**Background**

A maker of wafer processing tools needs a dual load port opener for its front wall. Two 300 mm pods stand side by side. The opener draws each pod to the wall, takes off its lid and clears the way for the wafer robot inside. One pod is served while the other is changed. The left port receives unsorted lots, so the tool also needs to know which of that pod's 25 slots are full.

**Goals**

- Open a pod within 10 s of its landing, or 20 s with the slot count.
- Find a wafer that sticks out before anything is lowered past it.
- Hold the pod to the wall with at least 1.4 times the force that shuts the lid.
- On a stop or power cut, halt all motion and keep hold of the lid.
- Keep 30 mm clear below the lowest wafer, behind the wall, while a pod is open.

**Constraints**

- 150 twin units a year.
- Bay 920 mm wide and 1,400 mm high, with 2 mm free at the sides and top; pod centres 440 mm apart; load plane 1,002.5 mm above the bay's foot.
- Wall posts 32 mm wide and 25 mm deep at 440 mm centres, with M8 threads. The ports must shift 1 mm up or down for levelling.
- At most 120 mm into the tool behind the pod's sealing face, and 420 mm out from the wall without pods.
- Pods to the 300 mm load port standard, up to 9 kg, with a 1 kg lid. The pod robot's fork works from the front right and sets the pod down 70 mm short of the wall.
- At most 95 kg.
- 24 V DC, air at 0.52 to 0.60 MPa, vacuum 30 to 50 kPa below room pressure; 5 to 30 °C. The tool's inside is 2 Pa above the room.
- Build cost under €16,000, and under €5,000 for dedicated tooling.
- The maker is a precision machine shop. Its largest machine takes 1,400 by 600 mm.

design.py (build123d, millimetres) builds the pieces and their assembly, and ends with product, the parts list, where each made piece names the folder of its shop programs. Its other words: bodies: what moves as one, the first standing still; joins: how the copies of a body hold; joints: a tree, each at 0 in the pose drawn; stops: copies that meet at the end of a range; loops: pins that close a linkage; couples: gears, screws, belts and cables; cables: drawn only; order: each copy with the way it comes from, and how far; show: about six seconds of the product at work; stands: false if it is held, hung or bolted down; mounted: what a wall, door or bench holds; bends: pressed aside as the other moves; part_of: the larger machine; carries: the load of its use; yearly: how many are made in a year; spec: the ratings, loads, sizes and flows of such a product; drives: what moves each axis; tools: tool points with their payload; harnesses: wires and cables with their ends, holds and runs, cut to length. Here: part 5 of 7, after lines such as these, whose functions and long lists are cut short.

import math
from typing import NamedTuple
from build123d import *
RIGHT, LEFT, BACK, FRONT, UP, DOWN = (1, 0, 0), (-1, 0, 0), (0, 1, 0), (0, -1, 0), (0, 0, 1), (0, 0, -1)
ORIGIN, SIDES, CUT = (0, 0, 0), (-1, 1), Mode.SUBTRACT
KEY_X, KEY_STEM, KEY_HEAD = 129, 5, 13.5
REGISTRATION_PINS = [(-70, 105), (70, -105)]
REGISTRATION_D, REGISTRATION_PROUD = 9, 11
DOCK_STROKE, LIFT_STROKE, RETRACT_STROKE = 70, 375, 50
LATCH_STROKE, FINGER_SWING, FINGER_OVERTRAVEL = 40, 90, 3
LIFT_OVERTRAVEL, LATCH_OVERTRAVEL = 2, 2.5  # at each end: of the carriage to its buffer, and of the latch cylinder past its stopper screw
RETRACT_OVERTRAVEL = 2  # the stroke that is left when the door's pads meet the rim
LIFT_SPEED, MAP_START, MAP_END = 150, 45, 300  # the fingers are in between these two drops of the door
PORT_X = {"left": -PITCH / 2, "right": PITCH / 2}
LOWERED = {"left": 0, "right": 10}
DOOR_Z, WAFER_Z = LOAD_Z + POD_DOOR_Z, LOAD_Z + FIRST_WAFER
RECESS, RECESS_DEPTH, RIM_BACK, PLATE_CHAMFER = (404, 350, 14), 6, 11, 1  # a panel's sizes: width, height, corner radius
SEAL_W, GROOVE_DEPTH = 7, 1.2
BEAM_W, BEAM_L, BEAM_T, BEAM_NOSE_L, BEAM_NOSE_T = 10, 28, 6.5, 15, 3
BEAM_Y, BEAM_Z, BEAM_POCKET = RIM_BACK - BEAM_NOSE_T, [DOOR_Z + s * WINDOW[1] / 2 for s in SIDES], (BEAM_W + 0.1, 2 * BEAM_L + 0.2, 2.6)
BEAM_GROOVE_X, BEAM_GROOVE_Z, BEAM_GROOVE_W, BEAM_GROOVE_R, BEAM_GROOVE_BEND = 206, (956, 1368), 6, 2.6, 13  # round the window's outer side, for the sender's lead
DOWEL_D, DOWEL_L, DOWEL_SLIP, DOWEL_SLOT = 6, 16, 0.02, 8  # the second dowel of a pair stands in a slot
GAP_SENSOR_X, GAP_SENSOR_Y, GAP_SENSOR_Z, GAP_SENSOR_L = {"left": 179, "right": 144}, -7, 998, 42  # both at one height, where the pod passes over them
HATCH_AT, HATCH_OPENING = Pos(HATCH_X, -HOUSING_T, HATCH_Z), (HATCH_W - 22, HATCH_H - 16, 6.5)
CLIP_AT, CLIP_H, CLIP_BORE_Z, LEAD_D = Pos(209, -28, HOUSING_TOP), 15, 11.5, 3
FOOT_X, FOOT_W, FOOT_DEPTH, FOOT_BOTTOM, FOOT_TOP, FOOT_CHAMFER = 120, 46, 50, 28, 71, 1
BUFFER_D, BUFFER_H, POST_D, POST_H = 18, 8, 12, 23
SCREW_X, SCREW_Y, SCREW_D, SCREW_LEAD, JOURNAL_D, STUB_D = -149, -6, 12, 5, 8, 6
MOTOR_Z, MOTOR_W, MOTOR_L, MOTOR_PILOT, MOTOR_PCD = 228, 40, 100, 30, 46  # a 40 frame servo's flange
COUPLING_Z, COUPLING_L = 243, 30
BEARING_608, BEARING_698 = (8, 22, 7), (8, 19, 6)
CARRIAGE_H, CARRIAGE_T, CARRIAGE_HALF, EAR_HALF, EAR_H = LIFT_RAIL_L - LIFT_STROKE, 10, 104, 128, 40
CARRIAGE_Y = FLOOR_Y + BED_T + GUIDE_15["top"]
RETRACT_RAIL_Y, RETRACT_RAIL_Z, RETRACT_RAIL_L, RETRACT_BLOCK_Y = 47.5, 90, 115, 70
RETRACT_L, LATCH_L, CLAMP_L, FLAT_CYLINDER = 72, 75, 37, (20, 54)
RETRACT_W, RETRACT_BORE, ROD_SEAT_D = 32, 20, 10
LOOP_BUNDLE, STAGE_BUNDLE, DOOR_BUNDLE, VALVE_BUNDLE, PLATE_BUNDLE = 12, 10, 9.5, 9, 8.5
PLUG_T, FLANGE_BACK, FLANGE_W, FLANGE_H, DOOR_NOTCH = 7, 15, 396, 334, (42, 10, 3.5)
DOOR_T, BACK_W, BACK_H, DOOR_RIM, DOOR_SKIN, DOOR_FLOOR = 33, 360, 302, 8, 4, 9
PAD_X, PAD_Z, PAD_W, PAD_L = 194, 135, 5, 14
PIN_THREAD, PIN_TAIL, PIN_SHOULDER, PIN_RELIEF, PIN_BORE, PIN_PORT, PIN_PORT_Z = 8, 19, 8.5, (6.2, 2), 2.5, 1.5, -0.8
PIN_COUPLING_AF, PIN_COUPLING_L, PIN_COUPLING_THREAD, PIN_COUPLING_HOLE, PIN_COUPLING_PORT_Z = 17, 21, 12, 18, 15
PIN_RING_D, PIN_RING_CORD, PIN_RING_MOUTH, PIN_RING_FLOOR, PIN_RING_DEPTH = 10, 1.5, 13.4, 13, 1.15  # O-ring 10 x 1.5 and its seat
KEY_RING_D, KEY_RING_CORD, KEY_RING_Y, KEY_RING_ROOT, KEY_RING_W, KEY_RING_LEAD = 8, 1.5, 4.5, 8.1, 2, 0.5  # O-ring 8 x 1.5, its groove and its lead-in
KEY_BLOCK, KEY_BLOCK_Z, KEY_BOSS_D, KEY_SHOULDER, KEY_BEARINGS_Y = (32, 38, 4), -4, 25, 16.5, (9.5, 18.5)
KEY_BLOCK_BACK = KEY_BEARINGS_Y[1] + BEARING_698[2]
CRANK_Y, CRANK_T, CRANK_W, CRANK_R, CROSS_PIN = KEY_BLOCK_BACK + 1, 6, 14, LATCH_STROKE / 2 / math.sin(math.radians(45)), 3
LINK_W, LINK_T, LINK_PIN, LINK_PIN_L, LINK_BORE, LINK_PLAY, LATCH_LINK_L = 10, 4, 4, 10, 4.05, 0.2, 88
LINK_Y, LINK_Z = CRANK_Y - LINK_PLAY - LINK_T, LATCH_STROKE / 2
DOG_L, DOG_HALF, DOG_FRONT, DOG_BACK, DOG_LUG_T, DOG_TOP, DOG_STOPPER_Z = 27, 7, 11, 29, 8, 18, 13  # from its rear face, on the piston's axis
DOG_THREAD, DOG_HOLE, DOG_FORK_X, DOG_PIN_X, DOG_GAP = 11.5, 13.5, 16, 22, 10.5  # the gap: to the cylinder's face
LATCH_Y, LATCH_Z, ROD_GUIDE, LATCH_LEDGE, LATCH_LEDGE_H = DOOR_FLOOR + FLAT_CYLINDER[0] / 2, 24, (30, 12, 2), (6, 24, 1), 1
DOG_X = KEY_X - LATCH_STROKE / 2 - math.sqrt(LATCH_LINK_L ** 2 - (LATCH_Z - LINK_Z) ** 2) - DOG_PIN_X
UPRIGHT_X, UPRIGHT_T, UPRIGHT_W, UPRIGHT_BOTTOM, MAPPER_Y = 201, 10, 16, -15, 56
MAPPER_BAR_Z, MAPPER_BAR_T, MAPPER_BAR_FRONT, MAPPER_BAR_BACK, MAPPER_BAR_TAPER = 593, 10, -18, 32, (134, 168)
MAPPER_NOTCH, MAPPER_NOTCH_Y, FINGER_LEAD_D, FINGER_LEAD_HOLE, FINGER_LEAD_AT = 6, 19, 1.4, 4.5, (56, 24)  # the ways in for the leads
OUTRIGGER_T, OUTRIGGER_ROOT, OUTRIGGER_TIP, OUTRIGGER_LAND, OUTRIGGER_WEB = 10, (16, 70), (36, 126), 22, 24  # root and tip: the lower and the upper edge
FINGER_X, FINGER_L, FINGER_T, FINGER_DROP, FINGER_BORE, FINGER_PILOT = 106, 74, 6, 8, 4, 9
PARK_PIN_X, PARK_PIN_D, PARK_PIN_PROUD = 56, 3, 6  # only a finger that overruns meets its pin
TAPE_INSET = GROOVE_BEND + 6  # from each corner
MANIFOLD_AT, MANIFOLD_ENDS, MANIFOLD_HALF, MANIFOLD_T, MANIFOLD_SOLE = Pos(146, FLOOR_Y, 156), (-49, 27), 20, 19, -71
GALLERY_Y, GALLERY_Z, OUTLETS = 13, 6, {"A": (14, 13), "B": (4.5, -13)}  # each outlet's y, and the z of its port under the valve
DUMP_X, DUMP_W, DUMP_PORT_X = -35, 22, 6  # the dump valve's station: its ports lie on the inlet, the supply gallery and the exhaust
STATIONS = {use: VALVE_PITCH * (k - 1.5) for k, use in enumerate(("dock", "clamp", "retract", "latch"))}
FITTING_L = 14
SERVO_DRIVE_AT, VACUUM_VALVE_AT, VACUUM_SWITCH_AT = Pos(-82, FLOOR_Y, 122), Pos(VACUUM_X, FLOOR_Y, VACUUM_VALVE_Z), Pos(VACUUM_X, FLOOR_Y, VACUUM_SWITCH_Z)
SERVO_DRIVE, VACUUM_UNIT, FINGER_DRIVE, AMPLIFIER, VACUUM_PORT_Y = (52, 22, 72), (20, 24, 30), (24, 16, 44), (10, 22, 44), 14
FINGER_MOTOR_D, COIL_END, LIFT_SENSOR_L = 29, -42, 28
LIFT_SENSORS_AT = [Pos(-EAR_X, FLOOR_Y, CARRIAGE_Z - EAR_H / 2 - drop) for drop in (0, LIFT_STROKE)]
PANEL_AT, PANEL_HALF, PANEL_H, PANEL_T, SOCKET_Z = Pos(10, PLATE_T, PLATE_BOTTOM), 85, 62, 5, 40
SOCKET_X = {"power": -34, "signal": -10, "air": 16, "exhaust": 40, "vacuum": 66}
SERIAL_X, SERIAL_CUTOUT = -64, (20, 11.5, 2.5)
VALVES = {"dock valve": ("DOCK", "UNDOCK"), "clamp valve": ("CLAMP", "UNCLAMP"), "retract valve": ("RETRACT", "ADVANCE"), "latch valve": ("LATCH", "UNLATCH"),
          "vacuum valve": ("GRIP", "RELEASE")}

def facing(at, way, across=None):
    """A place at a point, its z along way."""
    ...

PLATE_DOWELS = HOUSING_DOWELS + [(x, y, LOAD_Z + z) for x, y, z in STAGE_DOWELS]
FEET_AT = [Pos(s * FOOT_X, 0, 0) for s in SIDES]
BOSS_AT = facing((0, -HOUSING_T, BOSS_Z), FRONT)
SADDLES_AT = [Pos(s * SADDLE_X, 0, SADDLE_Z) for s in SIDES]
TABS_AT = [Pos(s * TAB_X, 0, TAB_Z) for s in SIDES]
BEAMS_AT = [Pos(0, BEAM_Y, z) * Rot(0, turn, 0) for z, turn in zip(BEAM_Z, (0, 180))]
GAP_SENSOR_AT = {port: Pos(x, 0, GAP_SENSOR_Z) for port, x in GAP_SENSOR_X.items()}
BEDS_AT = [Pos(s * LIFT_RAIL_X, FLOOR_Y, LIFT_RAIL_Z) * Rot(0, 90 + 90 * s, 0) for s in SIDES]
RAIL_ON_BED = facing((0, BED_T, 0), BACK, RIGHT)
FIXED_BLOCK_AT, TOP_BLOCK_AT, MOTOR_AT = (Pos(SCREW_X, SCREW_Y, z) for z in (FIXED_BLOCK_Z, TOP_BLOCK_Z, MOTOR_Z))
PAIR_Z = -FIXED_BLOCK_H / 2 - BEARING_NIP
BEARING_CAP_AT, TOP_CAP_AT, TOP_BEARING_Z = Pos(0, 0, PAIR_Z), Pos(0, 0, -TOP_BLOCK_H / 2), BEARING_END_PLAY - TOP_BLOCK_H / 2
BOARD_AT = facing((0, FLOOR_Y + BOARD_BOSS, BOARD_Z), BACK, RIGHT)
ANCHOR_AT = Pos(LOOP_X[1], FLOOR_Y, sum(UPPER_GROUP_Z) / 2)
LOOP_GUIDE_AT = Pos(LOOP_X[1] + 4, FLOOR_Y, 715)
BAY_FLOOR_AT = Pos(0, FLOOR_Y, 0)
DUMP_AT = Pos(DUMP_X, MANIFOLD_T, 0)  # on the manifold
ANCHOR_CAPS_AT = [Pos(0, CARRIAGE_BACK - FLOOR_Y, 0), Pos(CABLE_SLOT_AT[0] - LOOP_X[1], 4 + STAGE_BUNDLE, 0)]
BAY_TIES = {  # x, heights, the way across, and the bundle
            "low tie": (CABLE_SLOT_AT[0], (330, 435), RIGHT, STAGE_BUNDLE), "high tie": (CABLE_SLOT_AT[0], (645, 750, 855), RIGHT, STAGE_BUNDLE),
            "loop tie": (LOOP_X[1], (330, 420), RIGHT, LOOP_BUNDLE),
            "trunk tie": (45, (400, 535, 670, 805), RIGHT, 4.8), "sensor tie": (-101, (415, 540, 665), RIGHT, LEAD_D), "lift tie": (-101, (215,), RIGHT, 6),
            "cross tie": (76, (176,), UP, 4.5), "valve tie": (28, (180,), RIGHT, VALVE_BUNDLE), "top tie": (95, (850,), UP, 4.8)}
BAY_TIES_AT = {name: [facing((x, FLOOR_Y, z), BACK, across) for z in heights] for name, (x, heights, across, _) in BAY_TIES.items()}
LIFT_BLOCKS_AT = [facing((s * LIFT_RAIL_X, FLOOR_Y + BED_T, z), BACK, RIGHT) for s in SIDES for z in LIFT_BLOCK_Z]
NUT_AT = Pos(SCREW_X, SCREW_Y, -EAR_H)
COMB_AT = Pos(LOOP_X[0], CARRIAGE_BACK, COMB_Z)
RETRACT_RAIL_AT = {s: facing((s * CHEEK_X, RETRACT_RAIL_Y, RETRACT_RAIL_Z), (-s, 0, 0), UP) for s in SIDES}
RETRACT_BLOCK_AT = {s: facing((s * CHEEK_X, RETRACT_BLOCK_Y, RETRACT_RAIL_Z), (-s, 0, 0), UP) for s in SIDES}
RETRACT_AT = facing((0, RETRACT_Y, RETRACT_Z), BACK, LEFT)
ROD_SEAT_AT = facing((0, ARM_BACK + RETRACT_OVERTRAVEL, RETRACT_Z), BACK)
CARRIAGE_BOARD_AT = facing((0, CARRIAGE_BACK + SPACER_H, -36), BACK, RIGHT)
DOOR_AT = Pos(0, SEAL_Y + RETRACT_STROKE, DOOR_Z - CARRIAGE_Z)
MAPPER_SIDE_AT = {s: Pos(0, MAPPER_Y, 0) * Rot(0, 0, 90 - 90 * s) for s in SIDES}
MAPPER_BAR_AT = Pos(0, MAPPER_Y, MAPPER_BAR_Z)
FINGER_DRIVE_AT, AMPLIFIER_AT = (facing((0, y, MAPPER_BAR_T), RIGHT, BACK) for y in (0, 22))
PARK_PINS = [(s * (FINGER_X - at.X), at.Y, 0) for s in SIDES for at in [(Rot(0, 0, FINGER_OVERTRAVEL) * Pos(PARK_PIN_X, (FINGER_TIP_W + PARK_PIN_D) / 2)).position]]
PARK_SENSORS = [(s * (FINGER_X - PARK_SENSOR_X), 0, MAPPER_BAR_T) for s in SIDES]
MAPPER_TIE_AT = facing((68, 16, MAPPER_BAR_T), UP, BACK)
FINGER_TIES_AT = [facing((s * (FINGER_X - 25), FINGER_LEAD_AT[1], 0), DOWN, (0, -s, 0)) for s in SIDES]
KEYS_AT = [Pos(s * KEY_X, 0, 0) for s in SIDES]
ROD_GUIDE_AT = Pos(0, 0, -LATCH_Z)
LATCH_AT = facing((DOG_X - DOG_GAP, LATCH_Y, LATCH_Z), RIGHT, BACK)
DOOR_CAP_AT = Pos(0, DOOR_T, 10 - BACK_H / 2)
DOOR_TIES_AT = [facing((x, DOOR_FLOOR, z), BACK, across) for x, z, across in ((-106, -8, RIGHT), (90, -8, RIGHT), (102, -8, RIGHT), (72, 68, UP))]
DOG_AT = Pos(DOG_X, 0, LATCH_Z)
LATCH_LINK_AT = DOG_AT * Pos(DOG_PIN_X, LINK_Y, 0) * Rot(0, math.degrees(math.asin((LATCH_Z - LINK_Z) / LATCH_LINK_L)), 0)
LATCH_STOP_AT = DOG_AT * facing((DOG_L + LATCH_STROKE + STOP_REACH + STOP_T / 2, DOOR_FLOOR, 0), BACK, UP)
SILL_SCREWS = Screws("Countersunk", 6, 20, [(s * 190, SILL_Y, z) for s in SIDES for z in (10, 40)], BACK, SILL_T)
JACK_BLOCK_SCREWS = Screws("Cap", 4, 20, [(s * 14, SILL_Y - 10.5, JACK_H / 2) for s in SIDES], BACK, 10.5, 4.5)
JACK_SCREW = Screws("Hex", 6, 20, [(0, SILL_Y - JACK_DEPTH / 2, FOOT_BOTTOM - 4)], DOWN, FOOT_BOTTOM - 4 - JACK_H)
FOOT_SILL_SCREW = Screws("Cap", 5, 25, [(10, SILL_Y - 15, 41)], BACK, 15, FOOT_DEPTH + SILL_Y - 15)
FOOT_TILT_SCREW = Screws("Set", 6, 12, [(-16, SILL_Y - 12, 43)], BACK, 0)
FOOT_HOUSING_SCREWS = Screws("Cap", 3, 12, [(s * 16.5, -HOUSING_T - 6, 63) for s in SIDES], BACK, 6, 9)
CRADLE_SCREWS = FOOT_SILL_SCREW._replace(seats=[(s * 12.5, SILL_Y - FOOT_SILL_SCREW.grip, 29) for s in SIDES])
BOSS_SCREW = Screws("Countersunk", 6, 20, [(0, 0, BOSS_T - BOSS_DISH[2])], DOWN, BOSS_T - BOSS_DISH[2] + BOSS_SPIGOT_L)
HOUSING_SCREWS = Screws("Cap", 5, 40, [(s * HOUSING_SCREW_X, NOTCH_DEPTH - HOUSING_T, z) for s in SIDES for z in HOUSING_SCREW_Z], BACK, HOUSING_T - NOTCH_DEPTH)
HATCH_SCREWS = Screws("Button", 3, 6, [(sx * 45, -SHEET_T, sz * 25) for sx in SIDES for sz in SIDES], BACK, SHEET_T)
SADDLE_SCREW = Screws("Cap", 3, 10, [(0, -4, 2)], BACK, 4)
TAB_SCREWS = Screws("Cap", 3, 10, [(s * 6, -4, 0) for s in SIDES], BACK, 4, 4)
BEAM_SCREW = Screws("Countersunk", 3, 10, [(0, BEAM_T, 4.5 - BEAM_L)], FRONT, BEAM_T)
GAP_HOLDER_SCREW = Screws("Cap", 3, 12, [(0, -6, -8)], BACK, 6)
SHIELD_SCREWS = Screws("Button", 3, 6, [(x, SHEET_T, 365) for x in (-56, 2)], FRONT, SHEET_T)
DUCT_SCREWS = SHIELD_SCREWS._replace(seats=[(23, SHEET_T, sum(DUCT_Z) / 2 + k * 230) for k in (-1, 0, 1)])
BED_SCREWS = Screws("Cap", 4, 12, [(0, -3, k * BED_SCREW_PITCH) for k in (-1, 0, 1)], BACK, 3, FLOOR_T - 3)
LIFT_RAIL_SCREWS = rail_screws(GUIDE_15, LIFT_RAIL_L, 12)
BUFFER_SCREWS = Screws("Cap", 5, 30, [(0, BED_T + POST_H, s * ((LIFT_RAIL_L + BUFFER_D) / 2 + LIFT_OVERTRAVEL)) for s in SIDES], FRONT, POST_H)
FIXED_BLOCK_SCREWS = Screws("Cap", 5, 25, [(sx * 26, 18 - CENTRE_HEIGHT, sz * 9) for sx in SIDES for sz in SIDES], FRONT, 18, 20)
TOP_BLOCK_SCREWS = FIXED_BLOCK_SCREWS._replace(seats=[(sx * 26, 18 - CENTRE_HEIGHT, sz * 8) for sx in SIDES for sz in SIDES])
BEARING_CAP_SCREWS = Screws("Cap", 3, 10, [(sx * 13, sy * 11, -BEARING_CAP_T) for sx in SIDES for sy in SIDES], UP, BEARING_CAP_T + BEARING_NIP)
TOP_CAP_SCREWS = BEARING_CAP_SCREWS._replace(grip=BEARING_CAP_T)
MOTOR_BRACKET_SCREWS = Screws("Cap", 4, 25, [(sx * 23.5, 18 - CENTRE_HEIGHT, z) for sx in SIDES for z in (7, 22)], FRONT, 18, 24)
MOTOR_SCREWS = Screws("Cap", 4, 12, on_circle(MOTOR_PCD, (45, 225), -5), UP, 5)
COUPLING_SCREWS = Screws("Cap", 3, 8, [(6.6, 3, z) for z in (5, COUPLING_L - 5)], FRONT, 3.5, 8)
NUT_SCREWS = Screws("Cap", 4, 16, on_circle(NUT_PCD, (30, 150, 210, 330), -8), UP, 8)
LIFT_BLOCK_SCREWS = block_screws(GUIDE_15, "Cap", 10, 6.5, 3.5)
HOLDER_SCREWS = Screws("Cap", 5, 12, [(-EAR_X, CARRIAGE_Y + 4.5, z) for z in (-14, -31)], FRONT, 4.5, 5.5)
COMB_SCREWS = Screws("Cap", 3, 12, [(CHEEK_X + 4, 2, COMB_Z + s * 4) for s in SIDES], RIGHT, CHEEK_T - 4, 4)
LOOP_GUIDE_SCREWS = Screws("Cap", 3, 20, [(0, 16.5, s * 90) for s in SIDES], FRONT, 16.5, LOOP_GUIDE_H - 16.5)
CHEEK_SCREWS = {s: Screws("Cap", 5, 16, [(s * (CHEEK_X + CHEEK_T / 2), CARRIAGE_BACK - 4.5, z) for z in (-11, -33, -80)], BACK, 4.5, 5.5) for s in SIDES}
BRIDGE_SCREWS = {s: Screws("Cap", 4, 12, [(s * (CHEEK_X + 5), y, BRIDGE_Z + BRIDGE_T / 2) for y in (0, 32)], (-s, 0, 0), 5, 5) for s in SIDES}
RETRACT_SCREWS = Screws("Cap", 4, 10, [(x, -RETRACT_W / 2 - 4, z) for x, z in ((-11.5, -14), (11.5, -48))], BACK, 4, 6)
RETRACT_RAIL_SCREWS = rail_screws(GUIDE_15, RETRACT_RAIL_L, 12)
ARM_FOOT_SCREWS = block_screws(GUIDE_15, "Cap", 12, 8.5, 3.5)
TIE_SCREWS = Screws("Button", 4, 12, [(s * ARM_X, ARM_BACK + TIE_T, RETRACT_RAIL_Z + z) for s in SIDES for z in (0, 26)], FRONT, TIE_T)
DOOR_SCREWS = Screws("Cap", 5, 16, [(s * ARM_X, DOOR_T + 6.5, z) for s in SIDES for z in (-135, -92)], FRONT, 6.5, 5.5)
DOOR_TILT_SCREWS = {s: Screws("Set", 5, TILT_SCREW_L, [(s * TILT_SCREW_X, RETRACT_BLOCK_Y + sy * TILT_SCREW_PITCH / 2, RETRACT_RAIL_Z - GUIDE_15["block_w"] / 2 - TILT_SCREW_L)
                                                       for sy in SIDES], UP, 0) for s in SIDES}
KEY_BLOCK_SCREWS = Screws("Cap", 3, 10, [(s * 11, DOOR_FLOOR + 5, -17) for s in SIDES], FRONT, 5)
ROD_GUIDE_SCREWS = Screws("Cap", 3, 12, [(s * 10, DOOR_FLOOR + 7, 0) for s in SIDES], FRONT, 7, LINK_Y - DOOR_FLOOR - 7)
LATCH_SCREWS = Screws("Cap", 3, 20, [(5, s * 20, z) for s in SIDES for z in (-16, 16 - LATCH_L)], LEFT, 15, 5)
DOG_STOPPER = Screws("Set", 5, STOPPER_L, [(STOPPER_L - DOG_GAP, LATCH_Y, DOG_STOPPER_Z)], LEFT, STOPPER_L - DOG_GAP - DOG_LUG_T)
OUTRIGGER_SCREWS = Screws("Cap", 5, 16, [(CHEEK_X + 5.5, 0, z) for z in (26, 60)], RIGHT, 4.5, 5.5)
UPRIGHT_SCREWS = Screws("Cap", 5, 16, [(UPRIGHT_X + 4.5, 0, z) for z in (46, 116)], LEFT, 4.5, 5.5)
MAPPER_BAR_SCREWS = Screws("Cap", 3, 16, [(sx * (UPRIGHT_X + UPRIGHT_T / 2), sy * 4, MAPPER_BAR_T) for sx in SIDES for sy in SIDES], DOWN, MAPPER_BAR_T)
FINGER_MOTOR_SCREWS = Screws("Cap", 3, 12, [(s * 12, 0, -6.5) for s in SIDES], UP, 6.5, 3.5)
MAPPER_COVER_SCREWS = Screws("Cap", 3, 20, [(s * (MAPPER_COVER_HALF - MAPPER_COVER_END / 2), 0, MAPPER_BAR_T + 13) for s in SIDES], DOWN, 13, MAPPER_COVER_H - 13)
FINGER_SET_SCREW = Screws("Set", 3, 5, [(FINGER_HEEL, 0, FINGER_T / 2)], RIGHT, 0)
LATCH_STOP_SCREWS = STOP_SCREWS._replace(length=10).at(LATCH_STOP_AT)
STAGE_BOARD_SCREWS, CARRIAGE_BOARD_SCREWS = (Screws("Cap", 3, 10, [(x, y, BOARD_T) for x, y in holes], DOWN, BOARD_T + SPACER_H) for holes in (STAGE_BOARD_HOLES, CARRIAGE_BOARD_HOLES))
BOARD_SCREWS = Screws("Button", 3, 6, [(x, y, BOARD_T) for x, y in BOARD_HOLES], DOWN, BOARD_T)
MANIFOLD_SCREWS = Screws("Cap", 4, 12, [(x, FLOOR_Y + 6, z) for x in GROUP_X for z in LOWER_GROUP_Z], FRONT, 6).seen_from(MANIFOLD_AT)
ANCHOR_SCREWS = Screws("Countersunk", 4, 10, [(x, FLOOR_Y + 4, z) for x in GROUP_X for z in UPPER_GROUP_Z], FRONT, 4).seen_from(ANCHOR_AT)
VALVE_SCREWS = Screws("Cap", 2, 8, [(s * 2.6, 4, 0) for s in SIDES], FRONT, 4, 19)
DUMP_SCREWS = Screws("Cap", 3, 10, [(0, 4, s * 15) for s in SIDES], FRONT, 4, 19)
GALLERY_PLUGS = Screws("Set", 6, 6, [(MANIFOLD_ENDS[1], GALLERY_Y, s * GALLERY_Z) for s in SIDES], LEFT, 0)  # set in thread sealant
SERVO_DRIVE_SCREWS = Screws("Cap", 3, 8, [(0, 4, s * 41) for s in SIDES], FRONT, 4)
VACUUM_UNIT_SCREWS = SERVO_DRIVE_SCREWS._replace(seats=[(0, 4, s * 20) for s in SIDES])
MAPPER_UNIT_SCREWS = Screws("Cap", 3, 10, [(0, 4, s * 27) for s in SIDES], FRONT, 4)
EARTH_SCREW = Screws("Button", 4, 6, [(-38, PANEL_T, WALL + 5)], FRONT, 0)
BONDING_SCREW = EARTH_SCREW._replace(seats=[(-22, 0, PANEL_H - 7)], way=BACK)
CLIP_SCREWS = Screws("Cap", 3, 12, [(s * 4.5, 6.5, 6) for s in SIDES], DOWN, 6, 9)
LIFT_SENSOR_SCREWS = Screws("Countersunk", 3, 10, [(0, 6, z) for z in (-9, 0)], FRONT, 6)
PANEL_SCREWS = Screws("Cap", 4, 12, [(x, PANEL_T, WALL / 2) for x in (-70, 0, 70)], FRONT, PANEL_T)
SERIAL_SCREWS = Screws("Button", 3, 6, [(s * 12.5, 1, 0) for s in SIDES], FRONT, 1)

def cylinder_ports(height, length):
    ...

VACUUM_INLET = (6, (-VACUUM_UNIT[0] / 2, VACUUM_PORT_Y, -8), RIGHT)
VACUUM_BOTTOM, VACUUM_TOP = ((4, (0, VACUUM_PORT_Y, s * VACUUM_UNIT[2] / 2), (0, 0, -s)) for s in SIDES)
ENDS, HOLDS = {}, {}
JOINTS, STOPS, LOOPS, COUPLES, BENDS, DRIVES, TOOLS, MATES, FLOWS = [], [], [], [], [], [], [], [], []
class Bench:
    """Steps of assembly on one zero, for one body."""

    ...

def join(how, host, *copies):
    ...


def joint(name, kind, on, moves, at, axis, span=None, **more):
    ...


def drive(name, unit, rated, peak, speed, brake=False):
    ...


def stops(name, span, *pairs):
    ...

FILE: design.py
def fit_frame(port, bench):
    bench.put("Sill", FRONT, 20)
    bench.screw(SILL_SCREWS)
    bench.put("Jack block", FRONT, 20, FEET_AT)
    bench.screw(JACK_BLOCK_SCREWS.at(*FEET_AT), JACK_SCREW.at(*FEET_AT))
    bench.put("Cradle", FRONT, 20)
    bench.screw(CRADLE_SCREWS)
    frame = bench.aside()
    plate, = frame.put(f"{port.capitalize()} main plate")
    join("glue", plate, *frame.put("Pod seal", FRONT, 20, [Pos(0, RECESS_DEPTH + GROOVE_DEPTH, DOOR_Z)]))
    join("press", plate, *frame.put("Dowel 6x16", FRONT, 15, [Pos(0, -DOWEL_L / 2, 0) * facing(at, BACK) for at in PLATE_DOWELS]))
    frame.put("Drive housing", FRONT, 20)
    frame.screw(HOUSING_SCREWS)
    frame.put("Seat boss", FRONT, 20, [BOSS_AT])
    frame.screw(BOSS_SCREW.at(BOSS_AT))
    frame.put("Foot block", FRONT, 50, FEET_AT)
    frame.screw(FOOT_HOUSING_SCREWS.at(*FEET_AT), FOOT_TILT_SCREW._replace(sunk=FOOT_DEPTH).at(*FEET_AT))
    lead_y, side, (low, high) = RIM_BACK + LEAD_D / 2, math.copysign(1, PORT_X[port]), BEAM_GROOVE_Z
    for piece, place in zip(("Protrusion sensor", "Protrusion sender"), BEAMS_AT):
        frame.on(place).end(f"{port} {piece.lower()}", *frame.put(piece, BACK, 20, [place]), (0, lead_y - BEAM_Y, -BEAM_L), DOWN, "lead")
    frame.screw(BEAM_SCREW.at(*BEAMS_AT))
    across = [side * x for x in (TAPE_INSET, BEAM_GROOVE_X / 2, BEAM_GROOVE_X - TAPE_INSET)]
    down = [high - TAPE_INSET - k * (high - low - 2 * TAPE_INSET) / 4 for k in range(5)]
    for name, along, tapes in (("head groove", (side, 0, 0), [(x, high) for x in across]), ("side groove", DOWN, [(side * BEAM_GROOVE_X, z) for z in down]),
                               ("sill groove", (-side, 0, 0), [(x, low) for x in reversed(across)])):
        for k, (x, z) in enumerate(tapes, 1):
            frame.tape(f"{port} {name} {k}", plate, (x, lead_y, z), along)
    frame.tape(f"{port} beam tape", plate, (0, RIM_BACK + BEAM_GROOVE_W / 2, low - TAPE_INSET), DOWN)
    clip, = frame.put("Cable clip", FRONT, 30, [CLIP_AT])
    HOLDS[f"{port} clip"] = {"by": clip, "at": frame.on(CLIP_AT).point(0, 0, CLIP_BORE_Z), "along": LEFT}
    frame.screw(CLIP_SCREWS.at(CLIP_AT))
    frame.put("Gap sensor holder", FRONT, 20, [GAP_SENSOR_AT[port]])
    frame.screw(GAP_HOLDER_SCREW.at(GAP_SENSOR_AT[port]))
    sensor = frame.on(GAP_SENSOR_AT[port] * facing((0, GAP_SENSOR_Y, 0), RIGHT))
    sensor.end(f"{port} gap sensor", *sensor.put("Gap sensor", UP, 20), (0, 0, GAP_SENSOR_L), UP, "lead")
    if port == "left":
        frame.put("Cable saddle", FRONT, 20, SADDLES_AT)
        frame.put("Guide tab", FRONT, 20, TABS_AT)
        frame.screw(SADDLE_SCREW.at(*SADDLES_AT), TAB_SCREWS.at(*TABS_AT))
    bench.mount(f"{port} frame", frame, UP, 30)
    bench.screw(FOOT_SILL_SCREW.at(*FEET_AT))


def fit_controls(port, bench):
    fitted = {}
    bench.board(port, "Controller board", BOARD_AT, BOARD_SCREWS)
    for piece, places, screws in (("Servo drive", [SERVO_DRIVE_AT], SERVO_DRIVE_SCREWS), ("Lift sensor", LIFT_SENSORS_AT, LIFT_SENSOR_SCREWS),
                                  ("Vacuum valve", [VACUUM_VALVE_AT], VACUUM_UNIT_SCREWS), ("Vacuum switch", [VACUUM_SWITCH_AT], VACUUM_UNIT_SCREWS),
                                  ("Hose anchor", [ANCHOR_AT], ANCHOR_SCREWS), ("Loop guide", [LOOP_GUIDE_AT], LOOP_GUIDE_SCREWS)):
        fitted[piece] = bench.put(piece, BACK, 60, places)
        bench.screw(screws.at(*places))
    manifold = bench.aside(MANIFOLD_AT)
    manifold.put("Valve manifold")
    manifold.screw(GALLERY_PLUGS)
    bench.mount(f"{port} manifold", manifold, BACK, 60)
    bench.screw(MANIFOLD_SCREWS.at(MANIFOLD_AT))
    for name, copy, place in zip(("upper", "lower"), fitted["Lift sensor"], LIFT_SENSORS_AT):
        bench.on(place).end(f"{port} {name} lift sensor", copy, (2, 3, -LIFT_SENSOR_L / 2), DOWN, "lead")
    bench.on(SERVO_DRIVE_AT).end(f"{port} servo drive", *fitted["Servo drive"], (SERVO_DRIVE[0] / 2, 10, 24), RIGHT, "JST XH 4", row=UP)
    for name, plug, z in (("drive power", "Micro-Fit 2x3", -20), ("drive encoder", "JST GH 4", -30)):
        bench.on(SERVO_DRIVE_AT).end(f"{port} {name}", *fitted["Servo drive"], (-SERVO_DRIVE[0] / 2, 14, z), LEFT, plug, row=BACK)
    for piece, place, inlet in (("Vacuum valve", VACUUM_VALVE_AT, VACUUM_INLET), ("Vacuum switch", VACUUM_SWITCH_AT, VACUUM_BOTTOM)):
        for side, (_, mouth, way) in (("in", inlet), ("out", VACUUM_TOP)):
            bench.on(place).end(f"{port} {piece.lower()} {side}", *fitted[piece], mouth, -Vector(way))
    w, depth, h = VACUUM_UNIT
    bench.on(VACUUM_VALVE_AT).end(f"{port} vacuum valve", *fitted["Vacuum valve"], (-w / 2, depth - LEAD_D, -4), LEFT, "lead")
    bench.on(VACUUM_SWITCH_AT).end(f"{port} vacuum switch", *fitted["Vacuum switch"], (-w / 4, depth - LEAD_D, -h / 2), DOWN, "lead")
    bench.hose_cap(f"{port} anchor", ANCHOR_AT * ANCHOR_CAPS_AT[0], LOOP_BUNDLE)
    bench.hose_cap(f"{port} riser", ANCHOR_AT * ANCHOR_CAPS_AT[1], STAGE_BUNDLE)
    for name, places in BAY_TIES_AT.items():
        for k, place in enumerate(places, 1):
            bench.tie(f"{port} {name} {k}", place, BAY_TIES[name][-1])
    valves, valves_at = bench.on(MANIFOLD_AT), [Pos(x, MANIFOLD_T, 0) for x in STATIONS.values()]
    for s, use in zip(SIDES, ("exhaust", "air")):
        valves.fitting(f"{port} {use} gallery", 6, facing((MANIFOLD_ENDS[0], GALLERY_Y, s * GALLERY_Z), LEFT))
    inlet = valves.point(MANIFOLD_ENDS[0] + 4 - FITTING_L, GALLERY_Y, GALLERY_Z)
    before, behind, last = (valves.point(x, MANIFOLD_T - 1.5, GALLERY_Z) for x in (DUMP_X - DUMP_PORT_X, DUMP_X + DUMP_PORT_X, STATIONS["latch"]))
    FLOWS.extend({"of": "air", "bar": 6, "in": start, "out": end, "bore": 2} for start, end in ((inlet, before), (behind, last)))
    for use, x in STATIONS.items():
        for line, (y, _) in reversed(OUTLETS.items()):
            valves.fitting(f"{port} {use} valve {line}", 4, Pos(x, y, MANIFOLD_HALF))
    for unit, copy, place in zip(VALVES, valves.put("Solenoid valve", BACK, 30, valves_at), valves_at):
        valves.on(place).end(f"{port} {unit}", copy, (0, 12, COIL_END), DOWN, "lead")
    valves.screw(VALVE_SCREWS.at(*valves_at))
    dump = valves.on(DUMP_AT)
    dump.end(f"{port} dump valve", *dump.put("Dump valve", BACK, 30), (-DUMP_W / 2, 12, COIL_END + 8), LEFT, "lead")
    dump.screw(DUMP_SCREWS)
    service = bench.aside(PANEL_AT)
    plate, = service.put("Service panel")
    for use, piece in zip(SOCKET_X, ("Power socket", "Signal socket", "Bulkhead union 6", "Bulkhead union 6", "Bulkhead union 8")):
        socket = service.on(facing((SOCKET_X[use], PANEL_T, SOCKET_Z), BACK, UP))
        copy, = socket.put(piece, UP, 30)
        if "union" in piece:
            socket.end(f"{port} {use} union", copy, (0, 0, -12), DOWN)
        else:
            socket.end(f"{port} {use} socket", copy, (0, 0, -10), DOWN, "solder", row=BACK)
    serial = service.on(Pos(SERIAL_X, PANEL_T, SOCKET_Z))
    serial.end(f"{port} serial socket", *serial.put("Serial socket", BACK, 30), (0, -8, 0), FRONT, "solder", row=RIGHT)
    serial.screw(SERIAL_SCREWS)
    service.screw(EARTH_SCREW, BONDING_SCREW)
    service.end(f"{port} earth", plate, BONDING_SCREW.seats[0], UP, "ring M4", row=FRONT)
    bench.mount(f"{port} service panel", service, BACK, 30)
    bench.screw(PANEL_SCREWS.at(PANEL_AT))
    bench.on(BAY_FLOOR_AT).cover("Cable duct", DUCT_SCREWS, 60)
    bench.on(BAY_FLOOR_AT).cover("Board shield", SHIELD_SCREWS, 60)


def fit_lift(port, bench, carriage):
    turning, door, buffers = f"{port} screw", f"{port} door", []
    for k, bed_at in enumerate(BEDS_AT):
        guide = bench.aside(bed_at)
        guide.put("Rail bed")
        guide.put("Lift rail", BACK, 20, [RAIL_ON_BED])
        guide.screw(LIFT_RAIL_SCREWS.at(RAIL_ON_BED))
        guide.on(bed_at.inverse()).step(carriage.take("Lift block", *LIFT_BLOCKS_AT[2 * k:2 * k + 2]), UP, CARRIAGE_H + 30)
        if k == 0:  # beside the ball screw
            for mouth in BUFFER_SCREWS.mouths():
                end = guide.on(facing(mouth, BACK))
                post, = end.put("Buffer post", UP, 30)
                buffers += end.put("Lift buffer", UP, 15, [Pos(0, 0, POST_H - BUFFER_H)])
                join("glue", post, buffers[-1])
            guide.screw(BUFFER_SCREWS)
        bench.mount(f"{port} lift guide {k + 1}", guide, BACK, 60)
        bench.screw(BED_SCREWS.at(bed_at))

    spindle = bench.aside()
    nut_bench = Bench(carriage.zero * NUT_AT, carriage.body, spindle.steps)
    screw, nut = spindle.step(spindle.take("Ball screw", FIXED_BLOCK_AT, body=turning) + nut_bench.take("Ball nut"))
    nut_bench.put("Nut holder", UP, 140)
    nut_bench.screw(NUT_SCREWS)
    for name, place, side, seats, cap_at, cap_screws in (("Fixed", FIXED_BLOCK_AT, DOWN, [PAIR_Z + BEARING_608[2], PAIR_Z], BEARING_CAP_AT, BEARING_CAP_SCREWS),
                                                         ("Top", TOP_BLOCK_AT, UP, [TOP_BEARING_Z], TOP_CAP_AT, TOP_CAP_SCREWS)):
        support = bench.aside(place)
        housing, = support.put(f"{name} bearing block")
        for z in seats:
            outer, inner = support.bearing(608, Pos(0, 0, z), DOWN, 20, turning)
            join("press", screw, inner)
            if name == "Fixed":
                join("press", housing, outer)
        support.on(cap_at).cover("Bearing cap", cap_screws, 10)
        spindle.mount(f"{port} {name.lower()} bearing", support, side, 70)
    rotor = spindle.on(body=turning)
    rotor.put("Bearing lock nut", DOWN, 35, [FIXED_BLOCK_AT * BEARING_CAP_AT])
    coupling, = rotor.put("Shaft coupling", DOWN, 20, [Pos(SCREW_X, SCREW_Y, COUPLING_Z)])
    motor = bench.aside(MOTOR_AT)
    motor.put("Motor bracket")
    servo = motor.step(motor.take("Lift motor") + motor.take("Lift motor shaft", body=turning), DOWN, 35)
    motor.screw(MOTOR_SCREWS)
    for name, x in (("motor", 4), ("encoder", -8)):
        motor.end(f"{port} {name}", servo[0], (x, -7, -MOTOR_L), DOWN, "lead")
    spindle.mount(f"{port} motor", motor, DOWN, 30)
    rotor.screw(COUPLING_SCREWS.at(Pos(SCREW_X, SCREW_Y, COUPLING_Z)))
    join("clamp", coupling, screw, servo[1])
    bench.mount(f"{port} lift drive", spindle, BACK, 60)
    bench.screw(FIXED_BLOCK_SCREWS.at(FIXED_BLOCK_AT), TOP_BLOCK_SCREWS.at(TOP_BLOCK_AT), MOTOR_BRACKET_SCREWS.at(MOTOR_AT))
    bench.on(HATCH_AT).cover("Motor hatch", HATCH_SCREWS)

    slide = carriage.aside()
    plate, = slide.put("Carriage")
    for s, piece in zip(SIDES, ("Left cheek", "Right cheek")):
        slide.put(piece, BACK, 30)
        slide.screw(CHEEK_SCREWS[s])
        slide.put("Retract rail", (-s, 0, 0), 15, [RETRACT_RAIL_AT[s]])
        slide.screw(RETRACT_RAIL_SCREWS.at(RETRACT_RAIL_AT[s]))
    slide.board(port, "Carriage board", CARRIAGE_BOARD_AT, CARRIAGE_BOARD_SCREWS)
    slide.put("Hose bracket", RIGHT, 20)
    slide.screw(COMB_SCREWS)
    slide.hose_cap(f"{port} bracket", COMB_AT, LOOP_BUNDLE)
    pusher, cylinder = slide.cylinder(port, "Retract", RETRACT_AT, cylinder_ports(RETRACT_W, RETRACT_L), door, (RIGHT, RIGHT), RETRACT_STROKE + RETRACT_OVERTRAVEL)
    pusher.on(RETRACT_AT.inverse()).put("Cylinder bridge", DOWN, 15)
    pusher.screw(RETRACT_SCREWS)
    slide.mount(f"{port} retract cylinder", pusher, BACK, 140)
    slide.screw(*BRIDGE_SCREWS.values())
    carriage.mount(f"{port} carriage", slide, BACK, 60)
    carriage.screw(LIFT_BLOCK_SCREWS.at(*LIFT_BLOCKS_AT), HOLDER_SCREWS)

    lift, span = f"{port} lift", [LOWERED[port] - LIFT_STROKE - LIFT_OVERTRAVEL, LOWERED[port] + LIFT_OVERTRAVEL]
    joint(lift, "slide", "frame", carriage.body, carriage.point(0, CARRIAGE_Y, -CARRIAGE_H / 2), UP, span)
    stops(lift, span, *[[plate, buffer] for buffer in buffers])
    drive(lift, servo, 180, 540, LIFT_SPEED, brake=True)  # 0.16 N m on a lead of 5, at 90%
    joint(turning, "hinge", "frame", turning, bench.point(*FIXED_BLOCK_AT.position), DOWN)
    COUPLES.append({"follows": turning, "drive": lift, "ratio": 360 / SCREW_LEAD, "between": [screw, nut], "unit": True})
    retract, span = f"{port} retract", [-RETRACT_STROKE, 0]
    joint(retract, "slide", carriage.body, door, carriage.point(0, RETRACT_BLOCK_Y, RETRACT_RAIL_Z), BACK, span, **({"after": {lift: LOWERED[port]}} if LOWERED[port] else {}))
    stops(retract, [0], cylinder)
    drive(retract, cylinder, 137, 188, 50)  # bore 20, rod 8, at 0.52 to 0.60 MPa; after the seal and friction, 100 N is left to seat the lid

def fit_door(port, carriage):
    body, sliding, latch, link, rod = (f"{port} {name}" for name in ("door", "latch rod", "latch", "latch link", "link rod"))
    for s, piece in zip(SIDES, ("Left door arm", "Right door arm")):
        arm = carriage.aside(body=body)
        arm.put(piece)
        arm.put("Retract block", (s, 0, 0), 15, [RETRACT_BLOCK_AT[s]])
        arm.screw(ARM_FOOT_SCREWS.at(RETRACT_BLOCK_AT[s]), DOOR_TILT_SCREWS[s])
        carriage.mount(f"{port} port's {piece.lower()}", arm, BACK, 80)
    arms = carriage.on(body=body)
    arms.put("Arm tie", BACK, 15)
    arms.screw(TIE_SCREWS)
    arms.put("Shoulder screw", BACK, 15, [ROD_SEAT_AT])

    door = carriage.aside(DOOR_AT, body)
    leaf, = door.put("Door")
    lip, = door.put("Black door seal" if port == "left" else "White door seal", FRONT, 15, [Pos(0, PLUG_T + GROOVE_DEPTH, 0)])
    join("glue", leaf, lip)
    rim = [f"{port.capitalize()} main plate-1", *(ENDS[f"{port} protrusion {head}"]["on"] for head in ("sensor", "sender"))]
    BENDS.extend([lip, copy] for copy in rim)
    pads = door.put("Door pad", FRONT, 15, [Pos(sx * PAD_X, 0, sz * PAD_Z) for sx in SIDES for sz in SIDES])
    join("glue", leaf, *pads)
    stops(f"{port} retract", [-RETRACT_STROKE], [pads[0], rim[0]])
    pins_at = [facing((x, 0, z), FRONT, RIGHT) for x, z in REGISTRATION_PINS]
    door.put("Suction cup", FRONT, 15, pins_at)
    door.put("Registration pin", FRONT, 25, pins_at)
    upper, lower = (door.on(facing((x, DOOR_FLOOR, z), BACK, across)) for (x, z), across in zip(REGISTRATION_PINS, (UP, LEFT)))
    for coupling in (upper, lower):
        coupling.put("Pin O-ring", UP, 15, [Pos(0, 0, PIN_RING_DEPTH / 2)])
        coupling.put("Pin coupling", UP, 30)
    side_port = facing((0, PIN_COUPLING_AF / 2, PIN_COUPLING_PORT_Z), BACK, RIGHT)
    upper.fitting(f"{port} upper cup", 4, side_port)
    FLOWS.append({"of": "air", "in": door.on(pins_at[0]).point(REGISTRATION_D / 2 - 0.5, 0, PIN_PORT_Z), "out": upper.on(side_port).point(0, 0, FITTING_L - 4), "bore": 1})  # a vacuum line
    branch, = lower.on(side_port).put("Branch fitting", UP, 8)
    for s, side in zip(SIDES, ("out", "in")):
        lower.on(side_port).end(f"{port} lower cup {side}", branch, (s * 4.5, 0, 20), UP)
    door.hose_cap(f"{port} door cap", DOOR_CAP_AT, DOOR_BUNDLE)
    for name, place in zip(("left latch tie", "right latch tie", "cup tie 1", "cup tie 2"), DOOR_TIES_AT):
        door.tie(f"{port} {name}", place, 4)
    keys = [f"{port} key {k}" for k in (1, 2)]
    for turning, key_at in zip(keys, KEYS_AT):
        mount = door.aside(key_at)
        housing, = mount.put("Key block")
        rings = [mount.bearing(698, facing((0, y, 0), BACK), side, 12, turning) for y, side in zip(KEY_BEARINGS_Y, (FRONT, BACK))]
        door.mount(f"{turning} block", mount, BACK, 30)
        door.screw(KEY_BLOCK_SCREWS.at(key_at))
        key = door.on(key_at, turning)
        stem = key.aside(facing(ORIGIN, FRONT, RIGHT))
        shaft, = stem.put("Latch key")
        stem.put("Key O-ring", DOWN, 30, [Pos(0, 0, -KEY_RING_Y)])
        key.mount(turning, stem, FRONT, 35)
        for outer, inner in rings:
            join("press", housing, outer)
            join("press", shaft, inner)
        joint(turning, "hinge", body, turning, key.point(0, (DOOR_FLOOR + KEY_BLOCK_BACK) / 2, 0), BACK, [0, 90])
    latched = door.stop(f"{latch} stop", LATCH_STOP_AT)
    door.screw(LATCH_STOP_SCREWS)
    pusher, cylinder = door.cylinder(port, "Latch", LATCH_AT, cylinder_ports(FLAT_CYLINDER[1], LATCH_L), sliding, (UP, DOWN), LATCH_OVERTRAVEL)
    driver = pusher.on(LATCH_AT.inverse() * DOG_AT, sliding)
    driver.put("Rod lock nut", RIGHT, 20, [facing((0, LATCH_Y, 0), LEFT, BACK)])
    dog, = driver.put("Latch dog", RIGHT, 20)
    driver.put("Stopper nut", BACK, 20, [facing((0, LATCH_Y, DOG_STOPPER_Z), LEFT, BACK)])
    unlatched, = driver.put("Stopper screw", RIGHT, 25, [facing(*DOG_STOPPER.seats, RIGHT)])
    pusher.on(LATCH_AT.inverse(), link).put("Latch link", RIGHT, 20, [LATCH_LINK_AT])
    join("press", dog, *driver.put("Dowel 4x10", BACK, 15, [facing((DOG_PIN_X, LINK_Y + (LINK_T - LINK_PIN_L) / 2, 0), BACK)]))
    door.mount(f"{latch} cylinder", pusher, BACK, 30)
    door.screw(LATCH_SCREWS.at(LATCH_AT))
    door.on(ROD_GUIDE_AT).cover("Rod guide", ROD_GUIDE_SCREWS, 30)
    door.on(body=rod).put("Link rod", BACK, 20, [KEYS_AT[0] * Pos(LATCH_STROKE / 2, LINK_Y, -LINK_Z)])
    for turning, key_at, arms_in_use in zip(keys, KEYS_AT, (SIDES[:1], SIDES)):
        key = door.on(key_at * Pos(0, CRANK_Y, 0) * Rot(0, -45, 0), turning)
        crank = key.aside()
        lever, = crank.put("Key crank")
        join("press", lever, *crank.put("Dowel 4x10", FRONT, 15, [facing((0, CRANK_T, s * CRANK_R), FRONT) for s in arms_in_use]))
        key.mount(f"{turning} crank", crank, BACK, 20)
        join("press", lever, *key.put("Spring pin", LEFT, CRANK_W + 2, [facing((-CRANK_W / 2, CRANK_T / 2, 0), RIGHT)]))
    arms.mount(body, door, UP, 420)
    arms.screw(DOOR_SCREWS.at(DOOR_AT))

    joint(latch, "slide", body, sliding, door.point(*LATCH_AT.position), RIGHT, [0, LATCH_STROKE])
    eyes = door.on(Pos(0, LINK_Y + LINK_T / 2, 0))
    joint(link, "hinge", sliding, link, eyes.point(DOG_X + DOG_PIN_X, 0, LATCH_Z), BACK, [-6, 1])
    joint(rod, "hinge", keys[1], rod, eyes.point(KEY_X + LATCH_STROKE / 2, 0, -LINK_Z), FRONT, [0, 90])
    LOOPS.append({"between": [link, keys[1]], "at": eyes.point(KEY_X - LATCH_STROKE / 2, 0, LINK_Z), "axis": BACK})
    LOOPS.append({"between": [rod, keys[0]], "at": eyes.point(LATCH_STROKE / 2 - KEY_X, 0, -LINK_Z), "axis": BACK})
    stops(latch, [0, LATCH_STROKE], [unlatched, cylinder[0]], [dog, latched])
    drive(latch, cylinder, 214, 294, 40)  # 2.1 N m on each key at the ends of the turn (1.9 after friction), and 3 in the middle
    TOOLS.append({"on": leaf, "at": door.point(0, -10, 0), "payload_kg": 1})  # the pod's lid
    MATES.append([leaf, "port door", door.point(*ORIGIN), FRONT])


def fit_mapper(carriage):
    for s in SIDES:
        side = carriage.on(MAPPER_SIDE_AT[s])
        outrigger, = side.put("Mapper outrigger", (0, s, 0), 70)
        side.screw(OUTRIGGER_SCREWS)
        upright, = side.put("Mapper upright", (0, s, 0), 70)
        side.screw(UPRIGHT_SCREWS)
    for k, (x, z) in enumerate(((98, 28), (165, 39)), 1):
        carriage.strap(f"left outrigger tie {k}", outrigger, (x, MAPPER_Y + OUTRIGGER_T / 2 + LEAD_D, z), (7, 0, 1))
    for k in range(4):
        carriage.strap(f"left upright tie {k + 1}", upright, (UPRIGHT_X + UPRIGHT_T / 2, MAPPER_Y + UPRIGHT_W / 2 + LEAD_D, 135 + 140 * k), UP)
    head = carriage.aside(MAPPER_BAR_AT)
    bar, = head.put("Mapper bar")
    pins = head.put("Dowel 3x12", DOWN, 10, [Pos(x, y, -PARK_PIN_PROUD) for x, y, _ in PARK_PINS])
    join("press", bar, *pins)
    head.strap("left bar tie 1", bar, (174, 4, MAPPER_BAR_T + LEAD_D), LEFT)
    head.tie("left bar tie 2", MAPPER_TIE_AT, 2 * LEAD_D)
    amplifier, = head.put("Beam amplifier", BACK, 20, [AMPLIFIER_AT])
    head.screw(MAPPER_UNIT_SCREWS.at(AMPLIFIER_AT))
    head.on(AMPLIFIER_AT).end("left beam amplifier", amplifier, (0, 17, AMPLIFIER[2] / 2), UP, "lead")
    driver, = head.put("Finger controller", UP, 20, [FINGER_DRIVE_AT])
    head.screw(MAPPER_UNIT_SCREWS.at(FINGER_DRIVE_AT))
    head.on(FINGER_DRIVE_AT).end("left finger controller", driver, (9, 9, FINGER_DRIVE[2] / 2), UP, "lead")
    for k, s in enumerate(SIDES):
        name, pivot = f"finger {k + 1}", head.on(Pos(s * FINGER_X, 0, MAPPER_BAR_T) * Rot(0, 0, 90 + 90 * s))
        actuator = pivot.step(pivot.take("Finger motor") + pivot.take("Finger motor shaft", body=name), UP, 25)
        pivot.screw(FINGER_MOTOR_SCREWS)
        pivot.end(f"left {name} motor", actuator[0], (FINGER_MOTOR_D / 2, 0, 12), RIGHT, "lead")
        head.on(FINGER_DRIVE_AT).end(f"left {name} drive", driver, (0, 12, s * FINGER_DRIVE[2] / 2), (0, 0, s), "JST PH 4", row=RIGHT)
        finger = pivot.on(Pos(0, 0, -MAPPER_BAR_T - FINGER_DROP), name)
        blade, = finger.put("Mapper finger", DOWN, 12)
        finger.screw(FINGER_SET_SCREW)
        eye, = finger.put("Beam head", (0, s, 0), 25, [facing((FINGER_L, 0, FINGER_T / 2), (0, s, 0), UP)])
        finger.end(f"left {name} head", eye, (FINGER_L - 2.5, 4.2 * s, FINGER_T / 2), LEFT, "lead", row=UP)
        finger.strap(f"left {name} tie", blade, (12, 6.4 * s, FINGER_T / 2), LEFT)
        head.tie(f"left {name} bar tie", FINGER_TIES_AT[k], FINGER_LEAD_D)
        sensor = head.on(facing(PARK_SENSORS[k], UP, (0, s, 0)))
        sensor.end(f"left {name} sensor", *sensor.put("Park sensor", UP, 15), (0, 4, 3.5), BACK, "lead")
        head.on(FINGER_DRIVE_AT).end(f"left {name} home", driver, (-8.8, 9, s * FINGER_DRIVE[2] / 2), (0, 0, s), "JST GH 3", row=RIGHT)
        head.on(AMPLIFIER_AT).end(f"left {name} input", amplifier, (0, 10, s * AMPLIFIER[2] / 2), (0, 0, s), "JST GH 2", row=RIGHT)
        ENDS[f"left {name} input"]["fitted_in_place"] = True  # so that the hole into the cover stays small
        joint(name, "hinge", carriage.body, name, pivot.point(*ORIGIN), (0, 0, s), [-FINGER_OVERTRAVEL, FINGER_SWING], after={"left lift": -MAP_START})
        stops(name, [-FINGER_OVERTRAVEL], [blade, pins[k]])  # the other end has no stop: the stepper counts out the swing and holds it
        drive(name, actuator, 0.05, 0.08, 180)
    carriage.mount("mapper head", head, BACK, 60)
    carriage.screw(MAPPER_BAR_SCREWS.at(MAPPER_BAR_AT))
    carriage.on(MAPPER_BAR_AT).cover("Mapper cover", MAPPER_COVER_SCREWS, 30)
